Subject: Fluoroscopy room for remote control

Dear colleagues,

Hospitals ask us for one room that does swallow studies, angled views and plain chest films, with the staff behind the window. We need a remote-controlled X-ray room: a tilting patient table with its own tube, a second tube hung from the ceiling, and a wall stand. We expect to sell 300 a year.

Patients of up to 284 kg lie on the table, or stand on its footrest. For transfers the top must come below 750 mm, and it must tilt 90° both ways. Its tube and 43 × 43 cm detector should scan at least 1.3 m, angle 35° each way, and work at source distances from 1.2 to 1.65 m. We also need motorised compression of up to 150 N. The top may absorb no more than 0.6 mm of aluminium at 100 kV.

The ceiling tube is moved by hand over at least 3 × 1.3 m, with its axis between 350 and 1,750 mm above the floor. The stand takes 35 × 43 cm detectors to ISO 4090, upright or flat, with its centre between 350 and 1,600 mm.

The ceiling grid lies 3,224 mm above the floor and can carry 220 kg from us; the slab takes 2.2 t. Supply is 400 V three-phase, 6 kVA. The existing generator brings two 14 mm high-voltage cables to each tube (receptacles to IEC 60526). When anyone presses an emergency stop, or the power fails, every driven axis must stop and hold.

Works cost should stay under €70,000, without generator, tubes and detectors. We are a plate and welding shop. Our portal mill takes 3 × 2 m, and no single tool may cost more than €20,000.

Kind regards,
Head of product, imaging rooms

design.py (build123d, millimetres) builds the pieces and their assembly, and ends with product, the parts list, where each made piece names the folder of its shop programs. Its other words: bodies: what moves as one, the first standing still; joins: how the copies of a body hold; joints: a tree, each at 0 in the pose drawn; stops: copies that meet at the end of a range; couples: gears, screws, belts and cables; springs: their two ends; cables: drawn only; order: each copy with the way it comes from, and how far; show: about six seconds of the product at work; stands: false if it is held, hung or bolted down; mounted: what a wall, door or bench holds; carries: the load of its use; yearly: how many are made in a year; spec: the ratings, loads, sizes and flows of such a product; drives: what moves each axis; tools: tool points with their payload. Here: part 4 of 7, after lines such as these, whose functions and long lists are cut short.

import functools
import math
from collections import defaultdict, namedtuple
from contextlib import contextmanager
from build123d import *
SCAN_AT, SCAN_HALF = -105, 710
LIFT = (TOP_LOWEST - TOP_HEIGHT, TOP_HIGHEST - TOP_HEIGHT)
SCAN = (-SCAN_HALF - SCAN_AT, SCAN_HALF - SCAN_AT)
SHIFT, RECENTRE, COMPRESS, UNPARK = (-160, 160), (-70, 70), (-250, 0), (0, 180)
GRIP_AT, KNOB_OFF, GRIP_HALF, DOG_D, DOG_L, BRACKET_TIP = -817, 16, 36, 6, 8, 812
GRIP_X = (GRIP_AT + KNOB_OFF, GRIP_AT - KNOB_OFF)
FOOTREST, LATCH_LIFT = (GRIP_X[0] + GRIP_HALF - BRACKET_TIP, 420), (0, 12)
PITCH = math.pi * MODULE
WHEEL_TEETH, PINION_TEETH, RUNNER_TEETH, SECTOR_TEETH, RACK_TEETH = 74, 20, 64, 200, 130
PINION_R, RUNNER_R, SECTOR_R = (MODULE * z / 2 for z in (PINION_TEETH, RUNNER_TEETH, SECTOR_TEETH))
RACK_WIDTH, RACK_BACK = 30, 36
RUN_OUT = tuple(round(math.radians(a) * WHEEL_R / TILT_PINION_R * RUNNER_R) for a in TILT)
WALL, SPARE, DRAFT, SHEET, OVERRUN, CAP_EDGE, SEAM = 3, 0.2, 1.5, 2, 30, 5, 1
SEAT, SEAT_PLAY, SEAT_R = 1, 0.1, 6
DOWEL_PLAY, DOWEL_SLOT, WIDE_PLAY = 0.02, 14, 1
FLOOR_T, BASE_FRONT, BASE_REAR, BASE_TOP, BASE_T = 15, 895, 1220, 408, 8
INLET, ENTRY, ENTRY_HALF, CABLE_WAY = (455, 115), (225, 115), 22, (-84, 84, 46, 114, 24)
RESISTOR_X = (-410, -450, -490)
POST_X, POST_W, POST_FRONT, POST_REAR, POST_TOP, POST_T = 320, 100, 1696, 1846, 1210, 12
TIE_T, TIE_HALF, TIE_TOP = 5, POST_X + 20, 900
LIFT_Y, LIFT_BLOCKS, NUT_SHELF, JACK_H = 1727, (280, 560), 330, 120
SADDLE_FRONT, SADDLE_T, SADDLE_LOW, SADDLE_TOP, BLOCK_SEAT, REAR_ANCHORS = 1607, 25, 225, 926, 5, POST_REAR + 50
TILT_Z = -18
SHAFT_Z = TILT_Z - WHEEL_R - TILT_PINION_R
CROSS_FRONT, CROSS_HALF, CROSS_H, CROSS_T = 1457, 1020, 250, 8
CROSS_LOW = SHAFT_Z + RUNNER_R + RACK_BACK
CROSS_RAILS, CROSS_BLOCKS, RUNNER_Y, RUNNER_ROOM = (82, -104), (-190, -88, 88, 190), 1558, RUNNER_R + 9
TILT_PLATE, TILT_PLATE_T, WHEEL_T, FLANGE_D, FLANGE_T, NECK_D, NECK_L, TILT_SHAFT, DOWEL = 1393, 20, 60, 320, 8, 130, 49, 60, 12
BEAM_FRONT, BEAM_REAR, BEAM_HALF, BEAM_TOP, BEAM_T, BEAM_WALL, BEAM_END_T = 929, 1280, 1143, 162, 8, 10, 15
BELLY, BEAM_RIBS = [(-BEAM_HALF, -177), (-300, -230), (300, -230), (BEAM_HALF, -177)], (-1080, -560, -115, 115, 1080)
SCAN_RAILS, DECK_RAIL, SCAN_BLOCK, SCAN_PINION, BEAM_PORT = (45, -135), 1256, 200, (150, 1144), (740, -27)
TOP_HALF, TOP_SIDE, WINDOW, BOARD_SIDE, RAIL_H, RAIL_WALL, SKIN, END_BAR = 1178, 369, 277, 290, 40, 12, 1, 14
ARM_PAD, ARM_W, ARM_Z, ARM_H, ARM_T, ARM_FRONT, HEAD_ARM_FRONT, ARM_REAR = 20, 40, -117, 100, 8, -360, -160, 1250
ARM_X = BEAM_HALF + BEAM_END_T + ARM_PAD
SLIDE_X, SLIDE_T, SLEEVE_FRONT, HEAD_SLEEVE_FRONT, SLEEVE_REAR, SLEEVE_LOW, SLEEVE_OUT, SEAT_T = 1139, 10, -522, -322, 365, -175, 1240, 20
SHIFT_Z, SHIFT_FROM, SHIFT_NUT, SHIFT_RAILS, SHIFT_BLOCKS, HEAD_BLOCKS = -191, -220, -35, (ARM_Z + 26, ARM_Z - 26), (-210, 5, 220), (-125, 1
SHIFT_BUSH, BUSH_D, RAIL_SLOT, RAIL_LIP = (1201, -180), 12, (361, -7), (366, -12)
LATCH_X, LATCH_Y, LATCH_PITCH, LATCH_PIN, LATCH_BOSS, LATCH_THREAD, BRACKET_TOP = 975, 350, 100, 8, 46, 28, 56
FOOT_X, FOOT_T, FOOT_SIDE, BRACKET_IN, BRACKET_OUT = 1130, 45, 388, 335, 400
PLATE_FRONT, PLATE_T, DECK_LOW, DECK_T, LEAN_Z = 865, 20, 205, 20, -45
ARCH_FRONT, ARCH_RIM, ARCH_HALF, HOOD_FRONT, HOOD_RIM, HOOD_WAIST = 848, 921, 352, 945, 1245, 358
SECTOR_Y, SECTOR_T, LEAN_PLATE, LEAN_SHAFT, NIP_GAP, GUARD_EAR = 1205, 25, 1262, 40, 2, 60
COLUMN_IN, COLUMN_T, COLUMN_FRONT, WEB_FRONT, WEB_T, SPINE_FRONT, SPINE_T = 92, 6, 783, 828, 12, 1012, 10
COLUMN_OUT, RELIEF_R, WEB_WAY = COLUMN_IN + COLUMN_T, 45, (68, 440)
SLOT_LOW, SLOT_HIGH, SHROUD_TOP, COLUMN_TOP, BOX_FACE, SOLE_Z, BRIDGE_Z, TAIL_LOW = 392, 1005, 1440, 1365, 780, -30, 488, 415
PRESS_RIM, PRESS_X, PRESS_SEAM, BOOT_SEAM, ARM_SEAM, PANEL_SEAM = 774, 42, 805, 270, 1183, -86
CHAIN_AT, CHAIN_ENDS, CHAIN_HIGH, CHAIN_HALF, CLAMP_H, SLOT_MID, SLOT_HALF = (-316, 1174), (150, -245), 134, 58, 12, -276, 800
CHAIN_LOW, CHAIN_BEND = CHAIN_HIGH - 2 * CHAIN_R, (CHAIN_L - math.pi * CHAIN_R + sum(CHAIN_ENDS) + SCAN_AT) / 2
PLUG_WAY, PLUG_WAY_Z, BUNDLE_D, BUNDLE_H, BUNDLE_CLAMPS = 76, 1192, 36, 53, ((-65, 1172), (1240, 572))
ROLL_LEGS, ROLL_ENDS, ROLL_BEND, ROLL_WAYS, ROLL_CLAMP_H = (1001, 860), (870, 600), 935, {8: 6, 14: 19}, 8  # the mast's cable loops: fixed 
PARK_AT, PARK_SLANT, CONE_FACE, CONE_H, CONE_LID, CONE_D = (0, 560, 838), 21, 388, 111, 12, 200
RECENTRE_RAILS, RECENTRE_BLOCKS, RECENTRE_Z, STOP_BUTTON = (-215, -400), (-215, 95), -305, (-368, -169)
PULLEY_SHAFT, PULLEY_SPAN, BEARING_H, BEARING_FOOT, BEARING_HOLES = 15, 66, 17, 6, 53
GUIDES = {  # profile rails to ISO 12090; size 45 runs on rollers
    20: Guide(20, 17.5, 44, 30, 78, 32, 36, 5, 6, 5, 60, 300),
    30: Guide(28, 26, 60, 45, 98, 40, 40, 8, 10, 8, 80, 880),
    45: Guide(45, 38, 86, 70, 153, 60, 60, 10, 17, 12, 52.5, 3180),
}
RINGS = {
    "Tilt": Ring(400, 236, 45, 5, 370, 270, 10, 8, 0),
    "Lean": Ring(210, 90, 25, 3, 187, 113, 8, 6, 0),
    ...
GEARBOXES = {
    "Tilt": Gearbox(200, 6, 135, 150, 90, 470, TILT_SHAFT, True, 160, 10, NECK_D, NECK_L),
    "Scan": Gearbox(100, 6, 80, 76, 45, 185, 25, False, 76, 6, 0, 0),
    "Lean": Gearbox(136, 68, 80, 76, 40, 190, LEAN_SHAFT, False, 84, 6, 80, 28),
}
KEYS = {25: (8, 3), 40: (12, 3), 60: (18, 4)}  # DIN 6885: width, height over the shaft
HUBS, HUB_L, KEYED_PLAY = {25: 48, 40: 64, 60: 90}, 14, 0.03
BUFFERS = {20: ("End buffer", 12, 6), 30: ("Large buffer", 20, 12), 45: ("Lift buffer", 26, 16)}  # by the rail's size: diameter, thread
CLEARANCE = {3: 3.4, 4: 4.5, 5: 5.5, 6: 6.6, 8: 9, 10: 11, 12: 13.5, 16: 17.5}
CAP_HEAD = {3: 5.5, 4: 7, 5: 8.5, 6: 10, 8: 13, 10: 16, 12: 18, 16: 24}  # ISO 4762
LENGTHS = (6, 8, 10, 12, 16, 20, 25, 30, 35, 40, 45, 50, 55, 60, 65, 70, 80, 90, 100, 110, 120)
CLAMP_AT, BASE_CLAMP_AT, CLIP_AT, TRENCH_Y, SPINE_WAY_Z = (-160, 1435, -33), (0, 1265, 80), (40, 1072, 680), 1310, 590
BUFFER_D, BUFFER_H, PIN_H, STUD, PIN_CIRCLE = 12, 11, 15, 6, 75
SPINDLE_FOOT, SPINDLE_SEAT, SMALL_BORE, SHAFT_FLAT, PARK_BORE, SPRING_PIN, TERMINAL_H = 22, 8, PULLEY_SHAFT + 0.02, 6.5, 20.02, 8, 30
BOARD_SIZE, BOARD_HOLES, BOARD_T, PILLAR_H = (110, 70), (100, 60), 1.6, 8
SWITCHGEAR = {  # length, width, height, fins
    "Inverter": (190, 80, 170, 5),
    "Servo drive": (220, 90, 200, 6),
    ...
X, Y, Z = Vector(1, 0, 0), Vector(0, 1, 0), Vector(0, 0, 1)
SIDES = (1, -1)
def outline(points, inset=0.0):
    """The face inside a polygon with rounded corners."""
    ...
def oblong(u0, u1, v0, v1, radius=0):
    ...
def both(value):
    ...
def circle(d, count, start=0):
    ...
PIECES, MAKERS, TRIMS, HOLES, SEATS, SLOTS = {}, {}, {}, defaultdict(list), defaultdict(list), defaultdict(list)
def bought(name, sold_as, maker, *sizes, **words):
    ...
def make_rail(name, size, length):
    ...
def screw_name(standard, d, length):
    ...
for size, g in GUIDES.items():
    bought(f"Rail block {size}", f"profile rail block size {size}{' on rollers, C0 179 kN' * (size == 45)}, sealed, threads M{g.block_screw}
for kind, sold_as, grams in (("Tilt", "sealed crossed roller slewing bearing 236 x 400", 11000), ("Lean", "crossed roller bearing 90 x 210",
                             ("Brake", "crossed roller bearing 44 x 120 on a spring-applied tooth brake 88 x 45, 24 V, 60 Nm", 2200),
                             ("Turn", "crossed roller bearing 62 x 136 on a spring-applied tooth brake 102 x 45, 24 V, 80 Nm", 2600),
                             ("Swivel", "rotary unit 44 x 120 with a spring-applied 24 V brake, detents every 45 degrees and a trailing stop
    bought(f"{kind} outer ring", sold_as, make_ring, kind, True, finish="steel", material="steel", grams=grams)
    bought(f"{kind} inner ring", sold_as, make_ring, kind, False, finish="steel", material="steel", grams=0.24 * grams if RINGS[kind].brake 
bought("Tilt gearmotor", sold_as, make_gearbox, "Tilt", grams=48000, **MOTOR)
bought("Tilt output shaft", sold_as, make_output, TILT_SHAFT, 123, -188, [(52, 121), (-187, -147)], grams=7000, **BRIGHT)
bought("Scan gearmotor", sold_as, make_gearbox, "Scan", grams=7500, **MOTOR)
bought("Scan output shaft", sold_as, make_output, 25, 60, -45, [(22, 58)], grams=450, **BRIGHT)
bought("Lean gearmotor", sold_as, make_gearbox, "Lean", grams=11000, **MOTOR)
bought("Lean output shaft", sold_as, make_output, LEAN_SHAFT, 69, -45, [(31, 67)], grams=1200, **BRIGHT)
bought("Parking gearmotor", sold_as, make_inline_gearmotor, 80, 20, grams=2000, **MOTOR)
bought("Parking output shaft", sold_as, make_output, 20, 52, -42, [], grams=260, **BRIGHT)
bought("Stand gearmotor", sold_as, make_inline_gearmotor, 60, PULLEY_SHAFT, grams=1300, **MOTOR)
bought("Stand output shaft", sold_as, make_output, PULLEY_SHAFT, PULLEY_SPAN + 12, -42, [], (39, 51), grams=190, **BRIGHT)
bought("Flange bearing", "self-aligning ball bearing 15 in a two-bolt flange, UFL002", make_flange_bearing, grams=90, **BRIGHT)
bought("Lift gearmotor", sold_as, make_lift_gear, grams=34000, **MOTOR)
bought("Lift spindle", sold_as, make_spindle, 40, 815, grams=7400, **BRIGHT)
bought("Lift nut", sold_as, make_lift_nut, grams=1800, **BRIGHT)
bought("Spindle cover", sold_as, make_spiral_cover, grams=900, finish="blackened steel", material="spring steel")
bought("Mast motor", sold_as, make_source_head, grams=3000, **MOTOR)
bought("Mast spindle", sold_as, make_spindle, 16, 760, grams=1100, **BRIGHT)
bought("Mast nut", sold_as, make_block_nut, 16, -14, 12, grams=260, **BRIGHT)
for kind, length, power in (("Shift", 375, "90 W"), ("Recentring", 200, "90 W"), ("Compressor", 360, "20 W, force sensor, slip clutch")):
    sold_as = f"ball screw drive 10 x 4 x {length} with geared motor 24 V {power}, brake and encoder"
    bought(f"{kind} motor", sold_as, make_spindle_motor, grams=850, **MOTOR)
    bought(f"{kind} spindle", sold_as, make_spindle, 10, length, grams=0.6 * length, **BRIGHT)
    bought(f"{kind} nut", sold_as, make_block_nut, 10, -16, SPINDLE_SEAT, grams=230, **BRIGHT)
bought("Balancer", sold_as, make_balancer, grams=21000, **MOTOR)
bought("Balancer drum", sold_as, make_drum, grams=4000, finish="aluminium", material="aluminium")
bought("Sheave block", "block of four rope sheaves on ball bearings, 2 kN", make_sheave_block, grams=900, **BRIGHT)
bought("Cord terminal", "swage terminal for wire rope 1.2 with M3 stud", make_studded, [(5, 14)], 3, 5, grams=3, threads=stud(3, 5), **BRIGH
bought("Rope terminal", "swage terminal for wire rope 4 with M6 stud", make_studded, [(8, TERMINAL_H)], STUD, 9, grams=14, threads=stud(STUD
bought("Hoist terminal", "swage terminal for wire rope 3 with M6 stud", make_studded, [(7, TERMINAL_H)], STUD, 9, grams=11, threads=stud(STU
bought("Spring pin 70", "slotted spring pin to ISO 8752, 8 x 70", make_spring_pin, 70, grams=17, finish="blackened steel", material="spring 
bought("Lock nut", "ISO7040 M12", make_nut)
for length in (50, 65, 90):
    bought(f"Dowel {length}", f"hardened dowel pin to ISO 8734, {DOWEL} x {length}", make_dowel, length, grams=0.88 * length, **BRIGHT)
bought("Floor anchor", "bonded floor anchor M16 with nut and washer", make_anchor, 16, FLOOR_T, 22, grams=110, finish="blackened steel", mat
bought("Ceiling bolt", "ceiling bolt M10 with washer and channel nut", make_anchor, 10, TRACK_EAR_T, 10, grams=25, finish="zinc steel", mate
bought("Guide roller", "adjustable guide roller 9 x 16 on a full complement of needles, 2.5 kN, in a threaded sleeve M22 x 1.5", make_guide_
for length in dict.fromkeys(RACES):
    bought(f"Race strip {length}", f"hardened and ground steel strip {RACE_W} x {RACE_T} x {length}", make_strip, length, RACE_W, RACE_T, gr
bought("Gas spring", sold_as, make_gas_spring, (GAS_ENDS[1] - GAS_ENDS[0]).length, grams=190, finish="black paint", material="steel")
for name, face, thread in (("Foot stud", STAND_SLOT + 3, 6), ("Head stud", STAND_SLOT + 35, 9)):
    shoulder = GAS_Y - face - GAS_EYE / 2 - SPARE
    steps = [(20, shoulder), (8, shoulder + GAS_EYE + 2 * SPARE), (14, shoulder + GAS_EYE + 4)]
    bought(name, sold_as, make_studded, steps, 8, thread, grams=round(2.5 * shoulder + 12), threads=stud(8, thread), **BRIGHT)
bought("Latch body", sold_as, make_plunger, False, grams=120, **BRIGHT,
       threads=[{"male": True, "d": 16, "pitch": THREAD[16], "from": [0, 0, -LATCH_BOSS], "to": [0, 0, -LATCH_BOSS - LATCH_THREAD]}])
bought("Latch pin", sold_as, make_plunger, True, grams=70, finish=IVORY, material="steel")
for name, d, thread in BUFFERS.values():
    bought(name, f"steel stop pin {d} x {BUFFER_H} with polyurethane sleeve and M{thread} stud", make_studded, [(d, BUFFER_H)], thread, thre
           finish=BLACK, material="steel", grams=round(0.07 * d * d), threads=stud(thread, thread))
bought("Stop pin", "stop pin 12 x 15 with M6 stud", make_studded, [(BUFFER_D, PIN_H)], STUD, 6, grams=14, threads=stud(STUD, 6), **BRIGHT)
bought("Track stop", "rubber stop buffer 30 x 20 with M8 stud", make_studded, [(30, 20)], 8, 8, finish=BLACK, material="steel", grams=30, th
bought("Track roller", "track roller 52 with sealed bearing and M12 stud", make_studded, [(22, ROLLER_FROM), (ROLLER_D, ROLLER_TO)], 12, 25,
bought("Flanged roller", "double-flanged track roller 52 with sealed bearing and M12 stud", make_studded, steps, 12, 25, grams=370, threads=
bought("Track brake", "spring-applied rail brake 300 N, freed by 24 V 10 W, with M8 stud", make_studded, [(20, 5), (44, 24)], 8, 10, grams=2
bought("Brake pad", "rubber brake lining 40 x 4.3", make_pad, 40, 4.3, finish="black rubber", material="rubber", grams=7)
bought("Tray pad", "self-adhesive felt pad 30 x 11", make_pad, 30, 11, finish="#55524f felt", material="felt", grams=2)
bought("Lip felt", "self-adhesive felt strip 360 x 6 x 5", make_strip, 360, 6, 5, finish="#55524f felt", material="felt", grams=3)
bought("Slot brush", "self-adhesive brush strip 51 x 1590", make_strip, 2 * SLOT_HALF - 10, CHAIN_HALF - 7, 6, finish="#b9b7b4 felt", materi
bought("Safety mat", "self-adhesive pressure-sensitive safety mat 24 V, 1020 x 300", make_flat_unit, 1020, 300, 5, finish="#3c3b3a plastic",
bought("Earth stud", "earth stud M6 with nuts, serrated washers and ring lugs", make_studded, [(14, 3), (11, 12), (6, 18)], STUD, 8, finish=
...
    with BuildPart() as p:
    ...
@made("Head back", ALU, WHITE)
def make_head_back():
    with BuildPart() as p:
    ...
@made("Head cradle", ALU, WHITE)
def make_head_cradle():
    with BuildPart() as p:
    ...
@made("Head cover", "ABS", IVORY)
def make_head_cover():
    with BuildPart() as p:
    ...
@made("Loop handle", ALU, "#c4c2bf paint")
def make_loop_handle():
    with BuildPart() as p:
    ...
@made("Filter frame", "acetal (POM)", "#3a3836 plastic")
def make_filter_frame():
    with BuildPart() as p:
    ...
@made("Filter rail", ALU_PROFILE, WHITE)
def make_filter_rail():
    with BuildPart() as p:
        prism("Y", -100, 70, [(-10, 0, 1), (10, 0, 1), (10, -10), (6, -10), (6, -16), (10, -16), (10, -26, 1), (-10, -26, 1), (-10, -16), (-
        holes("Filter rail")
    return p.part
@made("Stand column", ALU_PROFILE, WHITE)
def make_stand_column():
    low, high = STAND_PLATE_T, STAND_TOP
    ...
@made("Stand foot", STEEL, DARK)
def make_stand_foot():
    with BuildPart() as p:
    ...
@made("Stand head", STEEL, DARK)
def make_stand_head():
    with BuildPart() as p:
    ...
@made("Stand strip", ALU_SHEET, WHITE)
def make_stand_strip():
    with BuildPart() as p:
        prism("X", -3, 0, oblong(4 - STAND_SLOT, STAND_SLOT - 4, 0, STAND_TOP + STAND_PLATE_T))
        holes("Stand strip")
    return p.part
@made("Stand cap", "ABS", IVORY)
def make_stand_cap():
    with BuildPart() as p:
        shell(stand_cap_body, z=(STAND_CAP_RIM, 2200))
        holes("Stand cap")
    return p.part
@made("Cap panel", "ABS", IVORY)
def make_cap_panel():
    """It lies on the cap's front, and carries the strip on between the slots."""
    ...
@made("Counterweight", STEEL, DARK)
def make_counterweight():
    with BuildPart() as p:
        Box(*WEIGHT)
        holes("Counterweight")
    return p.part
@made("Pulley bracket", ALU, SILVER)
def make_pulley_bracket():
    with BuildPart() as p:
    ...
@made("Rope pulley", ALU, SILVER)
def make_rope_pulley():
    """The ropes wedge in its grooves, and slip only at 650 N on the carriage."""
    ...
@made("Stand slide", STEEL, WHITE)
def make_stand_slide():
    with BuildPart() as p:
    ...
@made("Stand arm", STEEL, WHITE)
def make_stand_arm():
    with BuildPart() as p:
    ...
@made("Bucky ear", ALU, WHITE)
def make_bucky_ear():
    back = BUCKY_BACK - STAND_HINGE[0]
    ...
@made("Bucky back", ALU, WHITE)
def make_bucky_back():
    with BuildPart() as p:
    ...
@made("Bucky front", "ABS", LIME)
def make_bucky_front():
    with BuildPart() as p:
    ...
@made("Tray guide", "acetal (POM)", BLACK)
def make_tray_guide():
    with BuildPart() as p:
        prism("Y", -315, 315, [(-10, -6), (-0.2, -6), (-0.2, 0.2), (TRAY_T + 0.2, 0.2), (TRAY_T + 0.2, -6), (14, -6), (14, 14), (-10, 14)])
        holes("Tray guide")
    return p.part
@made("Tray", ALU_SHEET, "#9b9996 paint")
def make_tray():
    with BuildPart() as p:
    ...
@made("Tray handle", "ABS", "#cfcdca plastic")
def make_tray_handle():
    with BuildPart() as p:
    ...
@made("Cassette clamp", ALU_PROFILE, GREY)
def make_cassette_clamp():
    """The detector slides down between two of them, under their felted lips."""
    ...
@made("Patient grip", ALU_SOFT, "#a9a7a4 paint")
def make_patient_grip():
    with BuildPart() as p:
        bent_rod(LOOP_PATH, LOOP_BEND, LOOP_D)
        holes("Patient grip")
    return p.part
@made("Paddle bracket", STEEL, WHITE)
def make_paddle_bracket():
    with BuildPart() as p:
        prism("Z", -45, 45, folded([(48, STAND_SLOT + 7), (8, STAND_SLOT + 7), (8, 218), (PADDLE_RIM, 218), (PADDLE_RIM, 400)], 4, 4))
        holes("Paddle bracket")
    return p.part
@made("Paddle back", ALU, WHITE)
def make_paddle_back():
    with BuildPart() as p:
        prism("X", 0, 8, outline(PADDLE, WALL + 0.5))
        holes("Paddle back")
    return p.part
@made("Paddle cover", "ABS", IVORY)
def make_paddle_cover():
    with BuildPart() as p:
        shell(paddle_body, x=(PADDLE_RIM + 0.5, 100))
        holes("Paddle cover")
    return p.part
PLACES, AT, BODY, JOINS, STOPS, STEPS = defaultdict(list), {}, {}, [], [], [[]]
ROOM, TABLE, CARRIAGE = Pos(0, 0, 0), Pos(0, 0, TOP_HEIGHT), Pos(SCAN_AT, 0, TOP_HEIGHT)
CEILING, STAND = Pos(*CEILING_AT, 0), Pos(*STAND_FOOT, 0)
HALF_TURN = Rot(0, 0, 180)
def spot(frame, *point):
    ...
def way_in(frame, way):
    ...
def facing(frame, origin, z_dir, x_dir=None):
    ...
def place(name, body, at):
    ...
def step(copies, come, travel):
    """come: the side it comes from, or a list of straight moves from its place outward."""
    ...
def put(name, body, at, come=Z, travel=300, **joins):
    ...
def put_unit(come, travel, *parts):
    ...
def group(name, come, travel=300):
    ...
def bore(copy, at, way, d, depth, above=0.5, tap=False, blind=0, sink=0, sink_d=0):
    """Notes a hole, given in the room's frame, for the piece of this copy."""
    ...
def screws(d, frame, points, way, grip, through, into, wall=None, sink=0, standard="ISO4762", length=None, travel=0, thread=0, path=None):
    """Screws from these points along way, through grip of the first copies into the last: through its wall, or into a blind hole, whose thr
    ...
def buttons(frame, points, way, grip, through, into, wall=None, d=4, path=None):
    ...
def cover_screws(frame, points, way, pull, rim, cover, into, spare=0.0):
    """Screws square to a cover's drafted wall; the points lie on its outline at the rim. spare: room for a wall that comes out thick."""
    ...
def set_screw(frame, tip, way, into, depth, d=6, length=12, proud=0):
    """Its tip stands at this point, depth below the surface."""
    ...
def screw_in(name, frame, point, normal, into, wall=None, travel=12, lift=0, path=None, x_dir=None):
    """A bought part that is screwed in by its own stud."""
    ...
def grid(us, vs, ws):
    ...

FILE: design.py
class Guideway:
    """Profile rails with their blocks and end buffers; stations are measured from the rails' middle."""

    def __init__(self, name, size, length, frame, middles, along, normal, stations, travel):
        self.name, self.size, self.length, self.g, self.stations, self.travel = name, size, length, GUIDES[size], stations, travel
        self.frames, self.along, self.normal = [facing(frame, middle, normal, along) for middle in middles], way_in(frame, along), way_in(frame, normal)
        self.buffer, self.buffer_d, _ = BUFFERS[size]
        reach = (self.g.block_l + self.buffer_d) / 2
        self.ends = (min(stations) + travel[0] - reach, max(stations) + travel[1] + reach)
        self.blocks = {}
        per_metre = {20: 2.2, 30: 4.5, 45: 10.4}[size]
        bought(name, f"profile rail size {size} x {length}", make_rail, size, length, finish="blackened steel", material="steel", grams=round(per_metre * length))

    def lay_rails(self, into, wall, seated=False):
        """A screw at every pitch of the rail, which is cut so that the buffers stand on solid steel. A seated rail lies in a groove in the wall."""
        most, room, wall = int((self.length - 30) // self.g.pitch), (self.buffer_d + CAP_HEAD[self.g.rail_screw]) / 2 + 1, wall - SEAT * seated
        rows = ([(k - gaps / 2) * self.g.pitch for k in range(gaps + 1)] for gaps in (most, most - 1))
        points = grid(next(row for row in rows if all(abs(x - end) > room for x in row for end in self.ends)), 0, self.g.height)
        groove = outline(oblong(*both(self.length / 2 + SEAT_R + 1), *both((self.g.width + SEAT_PLAY) / 2), SEAT_R))
        self.rails = []
        for frame, base in zip(self.frames, into if isinstance(into, list) else [into] * 2):
            if seated and base.endswith("-1"):
                SEATS[base.rpartition("-")[0]].append(AT[base].inverse() * frame * groove)
            self.rails.append(put(self.name, BODY[base], frame, self.normal, 60))
            sink = self.g.height + wall - max(n for n in LENGTHS if n <= self.g.height + wall - self.g.rail_screw - 0.5)
            screws(self.g.rail_screw, frame, points, -Z, self.g.height, self.rails[-1], base, wall, sink)

    def set_blocks(self, body, threaded=True, end=1, sideways=0):
        """end: the end of the rails that the blocks are threaded on from; sideways."""
        for station in sorted(self.stations)[::end]:
            copies = [place(f"Rail block {self.size}", body, frame * Pos(station, 0, 0)) for frame in self.frames]
            run = self.length / 2 - end * station + self.g.block_l / 2 + 2 if threaded else 250
            self.blocks[station] = step(copies, [self.along * (end * run), *[self.normal * sideways] * bool(sideways)], 0)

    def fit_buffers(self, joint, sense=1, path=None, second=None):
        """A limit switch on the second rail stands 1 clear of the block that has met its buffer, and trips 3 before."""
        self.switches = []
        PIECES[self.name]["bought"] += ", with two tapped holes for stops"
        for end, station, at in zip(self.ends, (min(self.stations), max(self.stations)), self.travel):
            for name, frame, rail in zip((self.buffer, second or self.buffer), self.frames, self.rails):
                nearer = math.copysign(self.buffer_d - BUFFER_D, end) / 2 * (name == second)
                copy = screw_in(name, frame, (end - nearer, 0, self.g.height), Z, rail, travel=self.buffer_d, path=path)
                if rail == self.rails[0]:
                    STOPS.append({"joint": joint, "at": sense * at, "between": [self.blocks[station][0], copy]})
                else:
                    self.switches.append(copy)

    def bolt(self, plate, thickness, sink=0, pads=None):
        """The screws end short of the bottom of the blocks' threads."""
        for k, block in enumerate(copy for copies in self.blocks.values() for copy in copies):
            points = grid(both(self.g.along / 2), both(self.g.across / 2), self.g.block_h + thickness)
            screws(self.g.block_screw, AT[block], points, -Z, thickness, [plate, pads[k]] if pads else plate, block, sink=sink, thread=self.g.thread)

    def fit(self, into, wall, body, joint, end=1, seated=False, sideways=0, **ends):
        self.lay_rails(into, wall, seated)
        self.set_blocks(body, end=end, sideways=sideways)
        self.fit_buffers(joint, **ends)


def fit_ring(kind, frame, base, wall, body, length=None, turned_by=0):
    """A slewing ring, screwed down by its outer ring; returns both rings."""
    g = RINGS[kind]
    outer, inner = put_unit(way_in(frame, Z), 80, (f"{kind} outer ring", BODY[base], frame), (f"{kind} inner ring", body, frame * Rot(0, 0, turned_by)))
    high = g.height - g.step
    screws(g.screw, frame, [(u, v, high) for u, v in circle(g.outer_circle, g.count, 45 * (g.count == 4))], -Z, high, outer, base, wall, g.screw, length=length)
    return outer, inner


def bolt_to_ring(kind, inner, through, grip, sink=0, travel=0):
    g = RINGS[kind]
    screws(g.screw, AT[inner], [(u, v, g.height + grip) for u, v in circle(g.inner_circle, g.count, 45 * (g.count == 4))], -Z, grip, through, inner, sink=sink, travel=travel)


def stop_pins(joint, frame, travel, angle, fixed, fixed_wall, moving=None, moving_wall=None):
    """Two pins beside a brake ring, or the one on the moving plate that swings between them."""
    apart, polar = 2 * math.degrees(math.asin(BUFFER_D / 2 / PIN_CIRCLE)), lambda a, z: (*circle(2 * PIN_CIRCLE, 1, a)[0], z)
    if moving:
        pin = screw_in("Stop pin", frame, polar(angle, RINGS["Brake"].height), -Z, moving, moving_wall)
        STOPS.extend({"joint": joint, "at": at, "between": [pin, other]} for at, other in zip(travel, fixed))
        return pin
    return [screw_in("Stop pin", frame, polar(angle + at + side * apart, 0), Z, fixed, fixed_wall) for at, side in zip(travel, (-1, 1))]


def fit_gearmotor(name, frame, shaft_at, plate, thickness, rotor, sink=0, path=None):
    g = GEARBOXES[name]
    case, shaft = put_unit(way_in(frame, -Z), 150, (f"{name} gearmotor", BODY[plate], frame), (f"{name} output shaft", rotor, shaft_at))
    screws(g.screw, frame, grid(both(g.holes / 2), both(g.holes / 2), thickness), -Z, thickness, plate, case, sink=sink, path=path)
    return case, shaft


def fit_gear(name, shaft, at, come, d):
    """It slides onto the shaft's key, and a set screw in its hub bears on the key."""
    gear, key = put(name, BODY[shaft], at, come, 70), d / 2 + KEYS[d][1]
    set_screw(at, (key, 0, -HUB_L / 2), -X, gear, HUBS[d] / 2 - key, length=8)
    return gear


def fit_inline_gearmotor(name, frame, bracket, rotor, screw, pitch_circle):
    case, shaft = put_unit(way_in(frame, -Z), 70, (f"{name} gearmotor", BODY[bracket], frame), (f"{name} output shaft", rotor, frame))
    screws(screw, frame, [(u, v, 12) for u, v in circle(pitch_circle, 4, 45)], -Z, 12, bracket, case, sink=screw + 0.5)
    return case, shaft


def spring_pin(length, frame, middle, way, across, outer, inner=None):
    """A pin that is driven through a piece of this width, and through the shaft in it."""
    middle, way = spot(frame, *middle), way_in(frame, way)
    for copy in filter(None, (outer, inner)):
        bore(copy, middle - way * (across / 2), way, SPRING_PIN, across + 0.5)
    put(f"Spring pin {length}", BODY[outer], Plane(middle, z_dir=way).location, -way, across + 5, press=outer)


def dowels(length, frame, points, way, tight, depth, lead=0):
    """Pressed along way into reamed holes that begin at these points; each goes this deep."""
    way, pins = way_in(frame, way), []
    for point in points:
        bore(tight, spot(frame, *point), way, DOWEL - 0.02, min(depth, depth - lead) + 0.5)
        pins.append(put(f"Dowel {length}", BODY[tight], Plane(spot(frame, *point) + way * depth, z_dir=-way).location, -way, depth + 5, press=tight))
    return pins


def dowel_length(pin):
    return int(pin.split()[1].partition("-")[0])


def dowel_holes(pins, *copies, play=DOWEL_PLAY):
    """Reamed for a sliding fit, or drilled wide."""
    for pin in pins:
        for copy in copies:
            bore(copy, AT[pin].position, way_in(AT[pin], Z), DOWEL + play, dowel_length(pin) + 1, 1)


def locate_ring(ring, first, opposite):
    """The ring is ordered with a reamed hole for one dowel, and for the other a slot of the same width that points at the first."""
    dowel_holes([first], ring)
    mouth = Plane(spot(AT[opposite], 0, 0, -1), x_dir=AT[first].position - AT[opposite].position, z_dir=way_in(AT[opposite], Z))
    half = (DOWEL + DOWEL_PLAY) / 2
    slot = outline(oblong(*both(DOWEL_SLOT / 2), *both(half), half))
    SLOTS[ring.rpartition("-")[0]].append((AT[ring].inverse() * mouth.location * slot, dowel_length(opposite) + 2))


def fit_wheels(points, normal, plate, guiding):
    """Two rollers with lock nuts. On the guiding side they are flanged and have a brake between them; returns the rollers and the brake's lining."""
    rollers = [screw_in("Flanged roller" if guiding else "Track roller", CEILING, point, normal, plate, 10, 30) for point in points]
    step([place("Lock nut", BODY[plate], AT[roller] * Pos(0, 0, -10) * Rot(180, 0, 0)) for roller in rollers], -normal, 20)
    if not guiding:
        return rollers, None
    brake = screw_in("Track brake", CEILING, (Vector(points[0]) + Vector(points[1])) / 2, normal, plate, 10)
    return rollers, put("Brake pad", BODY[plate], AT[brake] * Pos(0, 0, 24), normal, 10, glue=brake)


def fit_spindle(kind, frame, nut_at, plate, wall, body, path=None):
    parts = put_unit(path or way_in(frame, X), 60, (f"{kind} motor", BODY[plate], frame), (f"{kind} spindle", f"{kind.lower()} spindle", frame), (f"{kind} nut", body, frame * Pos(0, 0, nut_at)))
    screws(5, frame, grid(8 - SPINDLE_FOOT, both(23), -14), -X, 8, parts[0], plate, wall)
    return parts


def bolt_nut(nut, plate, thickness):
    screws(4, AT[nut], grid(SPINDLE_SEAT + thickness, both(13), both(10)), -X, thickness, plate, nut)


def fit_switchgear(name, frame, plate, wall):
    copy = put(name, BODY[plate], frame, way_in(frame, Z), 250 if BODY[plate] == "room" else 40)
    screws(4, frame, grid(0, both(SWITCHGEAR[name][0] / 2 + 9), 3), -Z, 3, copy, plate, wall)
    return copy


def fit_flange_bearing(bracket):
    at = AT[bracket] * Pos(0, 0, 12)
    bearing = put("Flange bearing", BODY[bracket], at, way_in(at, Z), 80)
    screws(6, at, grid(both(BEARING_HOLES / 2), 0, BEARING_FOOT), -Z, BEARING_FOOT, bearing, bracket, 12)


def fit_board(frame, plate):
    corners_at = grid(both(BOARD_HOLES[0] / 2), both(BOARD_HOLES[1] / 2), 0)
    pillars = [screw_in("Board pillar", frame, point, Z, plate, 10 if BODY[plate] == "column" else None) for point in corners_at]
    copy = put("Interface board", BODY[plate], frame * Pos(0, 0, PILLAR_H), way_in(frame, Z), 40)
    step([place(screw_name("ISO4762", 3, 6), BODY[plate], AT[pillar] * Pos(0, 0, PILLAR_H + BOARD_T)) for pillar in pillars], way_in(frame, Z), 12)
    return copy


# ---------------------------------------------------------------- base
floor = put("Floor plate", "room", ROOM)
posts = [put("Lift post", "room", Pos(side * POST_X, 0, 0), weld=floor) for side in SIDES]
for side, post in zip(SIDES, posts):
    put("Post cap", "room", Pos(side * POST_X, 0, POST_TOP), weld=post)
tie = put("Post tie", "room", Pos(0, POST_REAR, 0), Y, weld=[floor, *posts])  # unbroken MAG fillets of 5, from behind
for point in grid(both(POST_X), POST_REAR, (250, 700)):
    bore(tie, Vector(point), Y, 9, TIE_T + 0.5)  # for holding it on the mill, then plug-welded to the posts
base_rear = put("Base rear", "room", Pos(0, BASE_REAR - BASE_T, 0), weld=floor)
for side, post in zip(SIDES, posts):
    put("Girder", "room", Pos(side * (POST_X + POST_W / 2 + 6), 0, 0), X * side, weld=[floor, post, base_rear])
base_front = put("Base front", "room", Pos(0, BASE_FRONT, 0), weld=floor)
BASE_MID = (BASE_FRONT + BASE_REAR) / 2
for side, turn in zip(SIDES, (ROOM, HALF_TURN)):
    put("Base end", "room", Pos(0, BASE_MID, 0) * turn, X * side, weld=[base_front, base_rear])
ANCHORS = grid(both(574), (925, 1248), FLOOR_T) + grid((*both(220), *both(90)), REAR_ANCHORS, FLOOR_T)  # the rear four take the uplift
for point in ANCHORS:
    bore(floor, Vector(point), -Z, CLEARANCE[16], FLOOR_T + 0.5)
anchors = step([place("Floor anchor", "room", Pos(*point)) for point in ANCHORS], Z, 40)
lift_inverter, tilt_inverter, servo_drive, shift_driver, supply, contactor, control_supply = (fit_switchgear(name, Pos(x, BASE_MID, FLOOR_T), floor, FLOOR_T) for name, x in (
    ("Inverter", -340), ("Inverter", -240), ("Servo drive", -130), ("Motor driver", 105), ("Power supply", 215), ("Contactor", 330), ("Control supply", 410)))
resistors = [fit_switchgear("Braking resistor", Pos(x, BASE_MID, FLOOR_T), floor, FLOOR_T) for x in RESISTOR_X]
base_board = fit_board(Pos(0, BASE_MID - 60, FLOOR_T), floor)
inlet = put("Inlet socket", "room", facing(ROOM, (INLET[0], BASE_REAR, INLET[1]), Y), Y, 80)
screws(5, AT[inlet], grid(both(54), 0, 5), -Z, 5, inlet, base_rear, BASE_T)
entry = put("Cable entry", "room", facing(ROOM, (ENTRY[0], BASE_REAR, ENTRY[1]), Y), Y, 80)
screws(5, AT[entry], grid(both(54), 0, 15), -Z, 15, entry, base_rear, BASE_T)
put("Grommet", "room", Pos(0, BASE_REAR - BASE_T, 0), Y, 30, glue=base_rear)  # pushed onto the edge
screw_in("Base clamp", ROOM, (*BASE_CLAMP_AT[:2], FLOOR_T), Z, floor, FLOOR_T, x_dir=Y)
base_earth = screw_in("Earth stud", ROOM, (480, BASE_MID + 10, FLOOR_T), Z, floor, FLOOR_T)
lid = put("Base lid", "room", Pos(0, 0, BASE_TOP))
for wall_copy, y in ((base_front, BASE_FRONT + BASE_T / 2), (base_rear, BASE_REAR - BASE_T / 2)):
    buttons(ROOM, grid(both(440), y, BASE_TOP + SHEET), -Z, SHEET, lid, wall_copy)
put("Safety mat", "room", Pos(0, BASE_MID, BASE_TOP + SHEET), glue=lid)  # a foot on the lid stops lowering and tilting
MAT_LEAD = (470, 960)
bore(lid, Vector(*MAT_LEAD, BASE_TOP + SHEET), -Z, 10, SHEET + 0.5)

# ---------------------------------------------------------------- lift
# The heaviest patient, with the table upright, puts 24 kN of pull and 21 kN of side load on a block: a static factor of 4.
LIFT_MID = 612
lift_way = Guideway("Lift rail", 45, 1175, ROOM, grid((POST_X, -POST_X), POST_FRONT + SEAT, LIFT_MID), Z, -Y, [z - LIFT_MID for z in LIFT_BLOCKS], LIFT)
lift_way.fit(posts, POST_T, "saddle", "lift", seated=True, path=[-Y * 60, Z * 1230], second="Limit switch")
at = Pos(0, LIFT_Y, FLOOR_T + JACK_H)
lift_motor, lift_spindle, lift_nut, spindle_cover = put_unit(Z, POST_TOP, ("Lift gearmotor", "room", at), ("Lift spindle", "lift spindle", at), ("Lift nut", "saddle", Pos(0, LIFT_Y, NUT_SHELF)), ("Spindle cover", "room", at))
screws(10, at, [(-228, -64, -105), (30, -64, -105), (92, 0, -105), (92, 90, -105)], -Z, 15, lift_motor, floor, FLOOR_T)
with group("saddle", Z, 1030):
    saddle = put("Saddle plate", "saddle", Pos(0, SADDLE_FRONT, 0))
    shelf = put("Nut shelf", "saddle", Pos(0, LIFT_Y, NUT_SHELF), Y, weld=saddle)
    for side in SIDES:
        put("Saddle rib", "saddle", Pos(side * 72, SADDLE_FRONT + SADDLE_T, 0), X * side, weld=[saddle, shelf])
        put("Saddle web", "saddle", Pos(side * (POST_X - 63), SADDLE_FRONT + SADDLE_T, 0), Y, weld=saddle)
        half = (lift_way.g.block_w + SEAT_PLAY) / 2
        groove = oblong(-half, half, SADDLE_LOW - 14, LIFT_BLOCKS[1] + lift_way.g.block_l / 2 + 12, 12)
        SEATS["Saddle plate"].append(facing(ROOM, (side * POST_X, SADDLE_T - BLOCK_SEAT, 0), Y, -X) * outline(groove))
    cross_beam = put("Cross beam", "saddle", TABLE, -Y, weld=saddle)
    for side in SIDES:
        put("Cross beam cap", "saddle", TABLE * Pos(side * (CROSS_HALF + 2), 0, 0), X * side, weld=cross_beam)
    for point in grid((*both(950), *both(400)), CROSS_FRONT, CROSS_LOW + CROSS_H / 2):
        bore(cross_beam, spot(TABLE, *point), Y, 9, SADDLE_FRONT - CROSS_FRONT + 0.5)  # for holding it on the mill
    ledge = put("Rack ledge", "saddle", TABLE * Pos(0, RUNNER_Y + RACK_WIDTH, CROSS_LOW), -Y, weld=cross_beam)
lift_way.bolt(saddle, SADDLE_T - BLOCK_SEAT, 10.5)
for point in grid(both(165), SADDLE_FRONT, (270, 610)):
    bore(saddle, Vector(point), Y, 9, SADDLE_T + 0.5)  # for holding it on the mill, and for the hoist
screws(8, AT[shelf], [(u, v, 20) for u, v in circle(79, 4, 45)], -Z, 20, shelf, lift_nut, 16)

# ---------------------------------------------------------------- cross slide and tilt
RACK_SCREWS = grid([side * x for side in SIDES for x in (110, 330, 550, 770)], RACK_WIDTH / 2, -22)
run_rack = put("Rack", "saddle", facing(TABLE, (0, RUNNER_Y + RACK_WIDTH / 2, CROSS_LOW - RACK_BACK), -Z), -Y, 200)
screws(8, AT[run_rack], RACK_SCREWS, -Y, RACK_WIDTH, run_rack, ledge, 12, 8.5)
cross_way = Guideway("Cross rail", 30, 2030, TABLE, grid(0, CROSS_FRONT + SEAT, CROSS_RAILS), X, -Y, CROSS_BLOCKS, RUN_OUT)
cross_way.fit(cross_beam, CROSS_T, "tilt carriage", "run-out", seated=True)
tilt_at, (flank_low, flank_high) = facing(TABLE, (0, TILT_PLATE, TILT_Z), -Y), (Vector(u, 0, v) for u, v, _ in GUARD_FLANK)
flank_mid, flank_out = (flank_low + flank_high) / 2, Y.cross(flank_high - flank_low).normalized()
LUGS = [(Z * (TILT_Z + GUARD_R), Z), *((Vector(side * flank_mid.X, 0, flank_mid.Z), Vector(side * flank_out.X, 0, flank_out.Z)) for side in SIDES)]
with group("tilt drive", [-Y * 36, X * 1400]):
    tilt_plate = put("Tilt plate", "tilt carriage", TABLE * Pos(0, TILT_PLATE, 0))
    ring_dowels = dowels(50, tilt_at, [(u, v, 0) for u, v in circle(RINGS["Tilt"].outer_circle, 2, 67.5)], -Z, tilt_plate, TILT_PLATE_T)
    guard_lugs = [put("Guard lug", "tilt carriage", facing(TABLE, point + Y * TILT_PLATE, -Y, out), -Y, 60) for point, out in LUGS]
    for guard_lug in guard_lugs:
        screws(5, AT[guard_lug], [(-13.8, 0, -TILT_PLATE_T)], Z, TILT_PLATE_T, tilt_plate, guard_lug, length=30)
    screw_in("Cable clamp", TABLE, (CLAMP_AT[0], TILT_PLATE + TILT_PLATE_T, CLAMP_AT[2]), Y, tilt_plate, travel=20)
    tilt_earth = screw_in("Earth stud", TABLE, (-170, TILT_PLATE + TILT_PLATE_T, -185), Y, tilt_plate, TILT_PLATE_T)
    drive_flange = (0, TILT_PLATE + TILT_PLATE_T, SHAFT_Z)
    keyed = facing(TABLE, drive_flange, -Y, Z)
    tilt_motor, tilt_shaft = fit_gearmotor("Tilt", facing(TABLE, drive_flange, -Y), keyed, tilt_plate, TILT_PLATE_T, "tilt shaft", 10.5)
    tilt_pinion = fit_gear("Tilt pinion", tilt_shaft, keyed * Pos(0, 0, 65), -Y, TILT_SHAFT)
    runner_plate = put("Runner plate", "tilt carriage", TABLE * Pos(0, RUNNER_FRONT, 0), Y, 80)
    screws(4, TABLE, grid(both(80), RUNNER_FRONT + 8, [SHAFT_Z + z for z in both(55)]), -Y, 8, runner_plate, tilt_motor, sink=4.5)
    runner = fit_gear("Run-out gear", tilt_shaft, keyed * Pos(0, 0, -174), Y, TILT_SHAFT)
cross_way.bolt(tilt_plate, TILT_PLATE_T, 9)
with group("runner guard", [-Z * 320, -Y * 225, Z * 84, -X * 1300]):
    runner_lid = put("Runner lid", "tilt carriage", TABLE * Pos(0, RUNNER_REAR, 0))
    bands = [put("Runner band", "tilt carriage", TABLE * Pos(0, (RUNNER_FRONT + RUNNER_REAR) / 2, 0) * turn, -Y, weld=runner_lid) for turn in (ROOM, HALF_TURN)]
for side, band in zip(SIDES, bands):
    buttons(TABLE, grid(side * (RUNNER_ROOM + SHEET), RUNNER_FRONT + 4, (-210, -300)), X * -side, SHEET, band, runner_plate)
tilt_outer, tilt_inner = fit_ring("Tilt", tilt_at, tilt_plate, TILT_PLATE_T, "beam", 45)
locate_ring(tilt_outer, *ring_dowels)
with group("tilt wheel", -Y, 100):  # it hangs on its dowels, which then lead the beam onto the ring
    wheel = put("Tilt wheel", "beam", facing(TABLE, (0, BEAM_REAR + FLANGE_T + WHEEL_T, TILT_Z), -Y))
    wheel_dowels = dowels(90, AT[wheel], [(u, v, WHEEL_T) for u, v in circle(RINGS["Tilt"].inner_circle, 4, 22.5)], -Z, wheel, WHEEL_T + 12, 12)
gear_guard = put("Gear guard", "tilt carriage", TABLE, -Y, 140)
for guard_lug in guard_lugs:
    cover_screws(AT[guard_lug], [(0, 0, 19)], -X, Z, TILT_PLATE - GUARD_RIM, gear_guard, guard_lug, SPARE)

# ---------------------------------------------------------------- beam
BEAM_MID, CHAIN_FLOOR = (BEAM_FRONT + BEAM_REAR) / 2, CHAIN_LOW - CLAMP_H
with group("beam", -Y, 300):
    beam_rear = put("Beam rear", "beam", TABLE * Pos(0, BEAM_REAR - BEAM_WALL, 0))
    tilt_flange = put("Tilt flange", "beam", facing(TABLE, (0, BEAM_REAR, TILT_Z), Y), Y, weld=beam_rear)
    ribs = [put("Beam rib", "beam", TABLE * Pos(x, 0, 0), -Y, weld=beam_rear) for x in BEAM_RIBS]
    troughs = [put("Chain trough", "beam", TABLE * Pos(x, CHAIN_AT[1], z), weld=beam_rear) for x, z in ((CHAIN_ENDS[0], CHAIN_FLOOR), (-1010, RIB_TOP + 3))]
    beam_front = put("Beam front", "beam", TABLE * Pos(0, BEAM_FRONT, 0), -Y, weld=ribs)
    for point in grid((*both(1050), *both(400)), BEAM_FRONT, BEAM_TOP - 16):
        bore(beam_front, spot(TABLE, *point), Y, 9, BEAM_WALL + 0.5)  # for holding it on the mill; the rack guard covers them
    put("Beam belly", "beam", TABLE, -Z, weld=[beam_front, beam_rear])
    roof = put("Beam roof", "beam", TABLE * Pos(0, 0, BEAM_TOP), Z, weld=[beam_front, beam_rear])
    for point in grid((*both(1000), *both(440)), 1010, BEAM_TOP):
        bore(roof, spot(TABLE, *point), -Z, 9, BEAM_T + 0.5)  # for holding it on the mill; the rack guard covers them
    beam_ends, arms = [], []
    for side, turn, name in zip(SIDES, (ROOM, HALF_TURN), ("End arm", "Head arm")):
        beam_ends.append(put("Beam end", "beam", TABLE * Pos(0, BEAM_MID, 0) * turn * Pos(BEAM_HALF + BEAM_END_T / 2, -BEAM_MID, 0), X * side, weld=[beam_front, beam_rear, roof]))
        pad = put("Arm pad", "beam", TABLE * Pos(0, BEAM_MID - 15, 0) * turn * Pos(ARM_X, 0, ARM_Z), X * side, weld=beam_ends[-1])
        arms.append(put(name, "beam", TABLE * turn * Pos(ARM_X, 0, ARM_Z), X * side, weld=pad))
    lug = put("Nut lug", "beam", TABLE * Pos(ARM_X + SEAT, SHIFT_NUT, SHIFT_Z), -Z, weld=arms[0])
# Two dowels centre the wheel on the ring; all four carry its torque into the beam
locate_ring(tilt_inner, *wheel_dowels[::2])
dowel_holes(wheel_dowels[1::2], tilt_inner, play=WIDE_PLAY)
dowel_holes(wheel_dowels, tilt_flange, beam_rear)
bolt_to_ring("Tilt", tilt_inner, [beam_rear, tilt_flange, wheel], WHEEL_T + FLANGE_T + BEAM_WALL)
beam_earth = screw_in("Earth stud", TABLE, (-BEAM_PORT[0], BEAM_REAR - BEAM_WALL, BEAM_PORT[1]), -Y, beam_rear, BEAM_WALL, 380)
screw_in("Chain clamp", TABLE, (CHAIN_ENDS[0], CHAIN_AT[1], CHAIN_FLOOR), Z, troughs[0], 3, BEAM_TOP - CHAIN_FLOOR + 40, x_dir=-X)
with group("chain post", Z, 120):
    chain_post = put("Chain post", "scan carriage", CARRIAGE * Pos(CHAIN_ENDS[1], CHAIN_AT[1], 0))
    screw_in("Chain clamp", CARRIAGE, (CHAIN_ENDS[1], CHAIN_AT[1], CHAIN_HIGH + CLAMP_H), -Z, chain_post)
for turn in (ROOM, HALF_TURN):
    put("Slot brush", "beam", TABLE * Pos(SLOT_MID, CHAIN_AT[1], BEAM_TOP - BEAM_T + 1) * turn * Pos(0, 7, 0), Z, 80, glue=roof)
scan_way = Guideway("Scan rail", 30, 2150, TABLE, grid(0, BEAM_FRONT + SEAT, SCAN_RAILS), X, -Y, [SCAN_AT + x for x in both(SCAN_BLOCK)], SCAN)
scan_way.fit(beam_front, BEAM_WALL, "scan carriage", "scan", end=-1, seated=True, sideways=1200)
deck_way = Guideway("Deck rail", 20, 1980, TABLE, [(0, DECK_RAIL, BEAM_TOP - SEAT)], X, Z, scan_way.stations, SCAN)
deck_way.lay_rails(roof, BEAM_T, seated=True)
deck_way.set_blocks("scan carriage")
scan_rack = put("Rack", "beam", facing(TABLE, (SCAN_AT + SCAN_PINION[0] + 8 * PITCH, SCAN_PINION[1] - PINION_R, BEAM_TOP + RACK_WIDTH / 2), Y, -X))
screws(8, AT[scan_rack], RACK_SCREWS, -Y, RACK_WIDTH, scan_rack, roof, BEAM_T, 8.5, length=30)
guard = put("Rack guard", "beam", TABLE)
buttons(TABLE, grid((-1090, -360, 360, 1090), 985, BEAM_TOP + SHEET), -Z, SHEET, guard, roof, BEAM_T)

# ---------------------------------------------------------------- end caps, top and footrest
for side, name, end, turn in zip(SIDES, ("Foot end cap", "Head end cap"), beam_ends, (ROOM, HALF_TURN)):
    cap = put(name, "beam", TABLE * Pos(side * CAP_RIM, BEAM_MID, 0) * turn, X * side)
    cover_screws(AT[cap], grid(7, both(100), CAP_LOW), Z, X, 0, cap, end, SPARE)
    cover_screws(AT[cap], grid(7, side * CAP_HALF, 100), Y * -side, X, 0, cap, end, SPARE)
shift_ways = [Guideway(name, 20, length, TABLE, grid(side * (ARM_X + SEAT), middle, SHIFT_RAILS), -Y, X * -side, blocks, SHIFT)
              for side, name, length, middle, blocks in ((1, "Shift rail", 890, 90, SHIFT_BLOCKS), (-1, "Head rail", 700, 195, HEAD_BLOCKS))]
at = facing(TABLE, (*SHIFT_BUSH, ARM_Z - ARM_H / 2), -Z)
bore(arms[0], at.position, Z, BUSH_D, ARM_T + 0.5)
put("Cable bush", "beam", at, -Z, 20, glue=arms[0])
for shift_way, arm in zip(shift_ways, arms):
    shift_way.fit(arm, ARM_T, "top", "top shift", seated=True, sense=-1)
with group("top", -Y, 800):
    under = put("Top skin", "top", TABLE * Pos(0, 0, -RAIL_H))
    edge_rails = [put("Edge rail", "top", TABLE * turn, glue=under) for turn in (ROOM, HALF_TURN)]
    fillers = [put("Top core", "top", TABLE * Pos(0, 0, SKIN - RAIL_H), glue=under)]
    fillers += [put("Top end bar", "top", TABLE * turn * Pos(TOP_HALF - END_BAR, 0, SKIN - RAIL_H), glue=under) for turn in (ROOM, HALF_TURN)]
    board = put("Top skin", "top", TABLE * Pos(0, 0, -SKIN), glue=[*fillers, *edge_rails])
    slides, seats = [], []
    for name, turn, rails in (("Slide plate", ROOM, edge_rails), ("Head slide", HALF_TURN, edge_rails[::-1])):
        with group(f"top seat {len(seats) + 1}", -Z, 100):
            slides.append(put(name, "top", TABLE * turn * Pos(SLIDE_X, 0, 0)))
            seats.append(put("Top seat", "top", TABLE * turn * Pos(0, 0, -RAIL_H), weld=slides[-1]))
        for side, rail in zip(SIDES, rails):
            screws(10, TABLE * turn, grid(1162, (side * 300, side * 320), -RAIL_H - SEAT_T), Z, SEAT_T, seats[-1], rail, sink=10.5)
    shift_motor, shift_spindle, shift_nut = fit_spindle("Shift", facing(TABLE, (SLIDE_X + SLIDE_T + SPINDLE_FOOT, SHIFT_FROM, SHIFT_Z), Y), SHIFT_NUT - SHIFT_FROM, slides[0], SLIDE_T, "beam")
    for rail in edge_rails:
        put("Rail cap", "top", facing(AT[rail], (TOP_HALF, 0, 0), X), way_in(AT[rail], X), glue=rail)
        put("Rail cap", "top", facing(AT[rail], (-TOP_HALF - SHEET, 0, 0), X), way_in(AT[rail], -X), glue=rail)
for shift_way, slide in zip(shift_ways, slides):
    shift_way.bolt(slide, SLIDE_T, 5.2)
bolt_nut(shift_nut, lug, 20)
for side, name, turn, front, slide, seat in zip(SIDES, ("Arm sleeve", "Head sleeve"), (ROOM, HALF_TURN), (SLEEVE_FRONT, HEAD_SLEEVE_FRONT), slides, seats):
    sleeve_copy = put(name, "top", TABLE * turn, X * side, 150)
    screws(4, TABLE * turn, grid(1187, (-280, 0, 280), -RAIL_H), -Z, SEAT_T, seat, sleeve_copy, 4, 4)
    put("Sleeve cap", "top", facing(TABLE, (-(SLEEVE_IN + SLEEVE_OUT) * (side < 0), front, 0), -Y), -Y, glue=[sleeve_copy, slide])
blister = put("Drive blister", "top", TABLE, -Z, 120)
cover_screws(TABLE, grid(BLISTER_IN, (-275, -125), -210), X, -Z, BLISTER_RIM, blister, slides[0], SPARE)
with group("footrest", X, 450):
    foot_board = put("Foot board", "footrest", facing(TABLE, (FOOT_X, 0, 0), X))
    tie_bar = put("Tie bar", "footrest", facing(TABLE, (1200, 0, 32), Y), X)
    brackets = [put(name, "footrest", TABLE * Pos(0, side * BRACKET_IN, 0), Y * side) for side, name in zip(SIDES, ("Rear bracket", "Front bracket"))]
    for side, bracket in zip(SIDES, brackets):
        screws(6, TABLE, [(1200, side * BRACKET_OUT, 32)], Y * -side, BRACKET_OUT - BRACKET_IN, bracket, tie_bar, sink=6.5, length=70)
        for z in (100, 200):
            bore(bracket, spot(TABLE, 1186, side * 346, z), -X, CLEARANCE[6], 17, sink=12, sink_d=11)
        screws(6, TABLE, grid(1186, side * 346, (100, 200)), -X, 1186 - FOOT_X + 0.2, foot_board, bracket, 17.5, length=70)
LATCHES, latch_pins = ("rear latch", "front latch"), []
for side, name, bracket, rail in zip(SIDES, LATCHES, brackets, edge_rails):
    at = TABLE * Pos(LATCH_X, side * LATCH_Y, BRACKET_TOP)
    grip = put("Latch grip", "footrest", at)
    bore(grip, spot(at, 0, 0, LATCH_BOSS), -Z, 16.5, LATCH_BOSS + 0.5)
    bore(bracket, at.position, -Z, 16, LATCH_THREAD + 4, 1, True, BRACKET_TOP + 1)
    latch_body, latch_pin = put_unit(Z, 130, ("Latch body", "footrest", at * Pos(0, 0, LATCH_BOSS)), ("Latch pin", name, at * Pos(0, 0, LATCH_BOSS)))
    latch_pins.append(latch_pin)
    STOPS += [{"joint": name, "at": lift, "between": [latch_pin, latch_body]} for lift in LATCH_LIFT]
    for k in range(7):  # the footrest's settings
        bore(rail, spot(TABLE, LATCH_X - k * LATCH_PITCH, side * LATCH_Y, 0), -Z, LATCH_PIN + 0.3, RAIL_WALL + 0.5)
grip_clamps = []

for x, turn, rail in zip(GRIP_X, (ROOM, HALF_TURN), edge_rails):
    with group(f"hand grip {abs(x)}", -X, 460):
        clamp = put("Grip clamp", "top", TABLE * Pos(x, 0, 0) * turn * Pos(0, TOP_SIDE, 0))
        grip = put("Hand grip", "top", AT[clamp] * Pos(14, -34, 24), way_in(turn, -Y))
        screws(5, AT[clamp], grid((6, 22), 14, 24), -Y, 48, clamp, grip, sink=7)
    knob = screw_in("Clamp knob", AT[clamp], (-KNOB_OFF, -16, 45), Z, clamp, 45, 65, 2)
    for k in range(4):  # the grip's settings, which the knob's point drops into
        bore(rail, spot(TABLE, GRIP_AT + k * LATCH_PITCH, AT[knob].position.Y, 0), -Z, DOG_D + 0.5, DOG_L + 1, blind=DOG_L + 1)
    grip_clamps.append(clamp)
STOPS.append({"joint": "footrest", "at": FOOTREST[0], "between": [brackets[0], grip_clamps[0]]})

# ---------------------------------------------------------------- scan carriage
DECK_TOP = DECK_LOW + DECK_T
with group("scan plate", -Y, 100):
    scan_plate = put("Scan plate", "scan carriage", CARRIAGE * Pos(0, PLATE_FRONT, 0))
    apron_posts = [put("Apron post", "scan carriage", facing(CARRIAGE, (side * APRON_POST[0], PLATE_FRONT, APRON_POST[1]), -Y), -Y) for side in SIDES]
    for post in apron_posts:
        screws(5, AT[post], [(0, 0, -PLATE_T)], Z, PLATE_T, scan_plate, post, length=30)
scan_way.bolt(scan_plate, PLATE_T, 9)
deck_pads = [put("Deck pad", "scan carriage", CARRIAGE * Pos(x, DECK_RAIL, DECK_LOW - PAD_T), Z, 60) for x in both(SCAN_BLOCK)]
with group("scan deck", Z):
    deck = put("Scan deck", "scan carriage", CARRIAGE * Pos(0, 0, DECK_LOW))
    keyed = facing(CARRIAGE, (*SCAN_PINION, DECK_TOP), -Z, -Y)
    scan_motor, scan_shaft = fit_gearmotor("Scan", facing(CARRIAGE, (*SCAN_PINION, DECK_TOP), -Z, -X), keyed, deck, DECK_T, "scan shaft", 6.5)
    scan_pinion = fit_gear("Pinion", scan_shaft, keyed * Pos(0, 0, 35), -Z, 25)
    sector = put("Lean sector", "scan carriage", facing(CARRIAGE, (0, SECTOR_Y + SECTOR_T, LEAN_Z), -Y))
    screws(8, CARRIAGE, grid([side * x for side in SIDES for x in (95, 160, 225)], SECTOR_Y + SECTOR_T / 2, DECK_LOW), Z, DECK_T, deck, sector, sink=8.5)
    scan_board = fit_board(CARRIAGE * Pos(170, 1030, DECK_TOP), deck)
    recentre_driver = fit_switchgear("Motor driver", CARRIAGE * Pos(285, 1130, DECK_TOP), deck, None)
    deck_earth = screw_in("Earth stud", CARRIAGE, (-300, 1040, DECK_TOP), Z, deck)
    deck_clamp = screw_in("Bundle clamp", CARRIAGE, (*BUNDLE_CLAMPS[0], DECK_TOP), Z, deck, x_dir=X + Y)
screws(8, CARRIAGE, grid([side * x for side in SIDES for x in (60, 190, 250)], PLATE_FRONT, DECK_LOW + DECK_T / 2), Y, PLATE_T, scan_plate, deck, sink=8.5, length=30)
deck_way.bolt(deck, DECK_T + PAD_T, 9.2, deck_pads)
screws(5, CARRIAGE, grid([CHAIN_ENDS[1] + x for x in both(11)], CHAIN_AT[1], DECK_TOP), -Z, DECK_T, deck, chain_post, sink=5.5)
lean_outer, lean_inner = fit_ring("Lean", facing(CARRIAGE, (0, PLATE_FRONT, LEAN_Z), -Y), scan_plate, PLATE_T, "column")
recentre_way = Guideway("Recentring rail", 20, 580, CARRIAGE, grid(-55, PLATE_FRONT, RECENTRE_RAILS), X, -Y, [x + 55 for x in RECENTRE_BLOCKS], RECENTRE)
recentre_way.fit(scan_plate, PLATE_T, "detector arm", "recentring", second="Limit switch")
recentre_motor, recentre_spindle, recentre_nut = fit_spindle("Recentring", facing(CARRIAGE, (-85, PLATE_FRONT - SPINDLE_FOOT, RECENTRE_Z), X, -Y), 105, scan_plate, None, "detector arm")
arch_cover = put("Arch cover", "scan carriage", CARRIAGE, -Y, 230)
for side in SIDES:
    cover_screws(CARRIAGE, grid(side * ARCH_HALF, PLATE_FRONT + PLATE_T / 2, (-80, 120)), X * -side, -Y, ARCH_RIM, arch_cover, scan_plate)
    bore(arch_cover, spot(CARRIAGE, side * 228, ARCH_FRONT, 55), Y, 10, WALL + 0.5)

# ---------------------------------------------------------------- column and compressor
PARKED = Location(Plane(PARK.origin, x_dir=-PARK.x_dir, z_dir=PARK.z_dir)) * PARK.location.inverse()
with group("column", Z, 700):
    web = put("Column web", "column", CARRIAGE * Pos(0, WEB_FRONT, 0))
    column_sides = [put("Column side", "column", CARRIAGE * Pos(side * (COLUMN_IN + COLUMN_T / 2), 0, 0), X * side, weld=web) for side in SIDES]
    column_floor = put("Column floor", "column", CARRIAGE, Y, 600, weld=[web, *column_sides])
    spine = put("Column spine", "column", CARRIAGE * Pos(0, SPINE_FRONT, 0), Y, 450, weld=[column_floor, *column_sides])
    lean_plate = put("Lean plate", "column", CARRIAGE * Pos(0, LEAN_PLATE, 0), Y, weld=[column_floor, *column_sides])
    shelves = [put("Column sole", "column", CARRIAGE * Pos(0, 0, SOLE_Z), -Y, weld=[web, *column_sides]),
               put("Column shelf", "column", CARRIAGE * Pos(0, 0, SLOT_LOW), -Y, weld=[web, column_sides[1]])]
    column_front = put("Column front", "column", CARRIAGE * Pos(0, BOX_FACE, 0), -Y, weld=[*shelves, *column_sides])
    column_rib = put("Column rib", "column", CARRIAGE * Pos(0, 0, SLOT_HIGH - 5), -Y, weld=column_sides)
    at = facing(CARRIAGE, (0, LEAN_PLATE + 12, LEAN_PINION_Z), -Y, Z)
    keyed, from_below = at * Rot(0, 0, 180 / PINION_TEETH), [-Y * 90, -Z * 600]
    lean_motor, lean_shaft = fit_gearmotor("Lean", at, keyed, lean_plate, 12, "lean shaft", path=from_below)
    lean_pinion = fit_gear("Lean pinion", lean_shaft, keyed * Pos(0, 0, 44), -Y, LEAN_SHAFT)
    lean_guard = put("Lean guard", "column", facing(CARRIAGE, (0, LEAN_PLATE, LEAN_PINION_Z), -Y), -Y, 70)
    buttons(AT[lean_guard], [(u, v, 4) for u, v in GUARD_EARS], -Z, 4, lean_guard, lean_plate, 12, path=from_below)
    column_clamp = screw_in("Bundle clamp", CARRIAGE, (-COLUMN_IN, *BUNDLE_CLAMPS[1]), X, column_sides[1], COLUMN_T, 8, x_dir=Y)
    for side, plate in zip(SIDES, column_sides):
        screw_in("Loop clamp", CARRIAGE, (side * COLUMN_IN, ROLL_LEGS[0] - max(ROLL_WAYS.values()), ROLL_ENDS[0]), X * -side, plate, COLUMN_T, 8, x_dir=Z * -side)
    at = facing(CARRIAGE, (PRESS_X, WEB_FRONT - SPINDLE_FOOT, 380), Z, -Y)
    press_motor, press_spindle, press_nut = fit_spindle("Compressor", at, 332, web, WEB_T, "compressor", [Z * 165, -Y * 80])
    column_board = fit_board(facing(CARRIAGE, (0, SPINE_FRONT + SPINE_T, 790), Y), spine)
    press_driver, mast_driver = (fit_switchgear("Motor driver", facing(CARRIAGE, (0, SPINE_FRONT + SPINE_T, z), Y, Z), spine, SPINE_T) for z in (900, 990))
    column_earth = screw_in("Earth stud", CARRIAGE, (-10, SPINE_FRONT + SPINE_T, 690), Y, spine, SPINE_T)
    screw_in("Cable clip", CARRIAGE, (CLIP_AT[0], SPINE_FRONT + SPINE_T, CLIP_AT[2]), Y, spine, SPINE_T, x_dir=Z)
bolt_to_ring("Lean", lean_inner, web, WEB_T, travel=120)
for side, name in zip(SIDES, ("Right scan hood", "Left scan hood")):
    hood = put(name, "scan carriage", CARRIAGE, X * side, 440)
    cover_screws(CARRIAGE, grid(side * HOOD_WAIST, (995, 1075, 1150), DECK_LOW + DECK_T / 2), X * -side, -Y, HOOD_RIM, hood, deck)
press_way = Guideway("Compressor rail", 20, 500, CARRIAGE, [(-35, WEB_FRONT, 675)], Z, -Y, (70, 180), COMPRESS)
press_way.lay_rails(web, WEB_T)
press_way.set_blocks("compressor")
press_way.fit_buffers("compressor")
with group("compressor slide", -Y, 100):
    press_slide = put("Compressor slide", "compressor", CARRIAGE * Pos(0, WEB_FRONT - 30, 0))
    legs = [put("Compressor leg", "compressor", CARRIAGE * Pos(side * 86, 772, 0), -Y, weld=press_slide) for side in SIDES]
press_way.bolt(press_slide, 8, 1.2)
bolt_nut(press_nut, press_slide, 8)
strip = put("Column strip", "column", CARRIAGE * Pos(0, BOX_FACE, 0), -Y, 100)
for z, plate, wall in ((SLOT_LOW + 15, column_front, COLUMN_T), (SLOT_HIGH - 5, column_rib, 10)):
    buttons(CARRIAGE, grid(both(55), BOX_FACE - SHEET, z), Y, SHEET, strip, plate, wall)
for name, heights in (("Column boot", (20, 170)), ("Boot collar", (280, 365))):
    boot = put(name, "column", CARRIAGE, -Y, 120)
    for side, plate in zip(SIDES, column_sides):
        buttons(CARRIAGE, grid(side * (COLUMN_OUT + SHEET), 808, heights), X * -side, SHEET, boot, plate, COLUMN_T)
apron = put("Column apron", "scan carriage", CARRIAGE, -Y, 170)
for post in apron_posts:
    buttons(AT[post], [(0, 0, PLATE_FRONT - APRON_FRONT)], -Z, WALL, apron, post)
for x in both(127):
    put("Apron pane", "scan carriage", facing(CARRIAGE, (x, APRON_FRONT - SPARE / 2, -2), -Y), -Y, 30, glue=apron)
with group("compressor face", -Y, 100):
    press_face = put("Compressor face", "compressor", CARRIAGE * Pos(0, 772, 0))
    park_flange = CARRIAGE * PARK.location * Pos(0, 0, 35)
    park_bracket = put("Park bracket", "compressor", park_flange, -Y)
    screws(5, park_flange, grid(both(30), 772 - PARK_AT[1], 6), -Y, 12, press_face, park_bracket, sink=5.2, length=16)
for side, leg in zip(SIDES, legs):
    screws(4, CARRIAGE, grid(side * 86, 760, (715, 800, 885)), Y, 12, press_face, leg)
for name, heights in (("Compressor skirt", (700, 770)), ("Compressor cover", (840, 910))):
    press_cover = put(name, "compressor", CARRIAGE, -Y, 280)
    for side in SIDES:
        cover_screws(CARRIAGE, grid(side * 100, 766, heights), X * -side, -Y, PRESS_RIM, press_cover, press_face, SPARE)
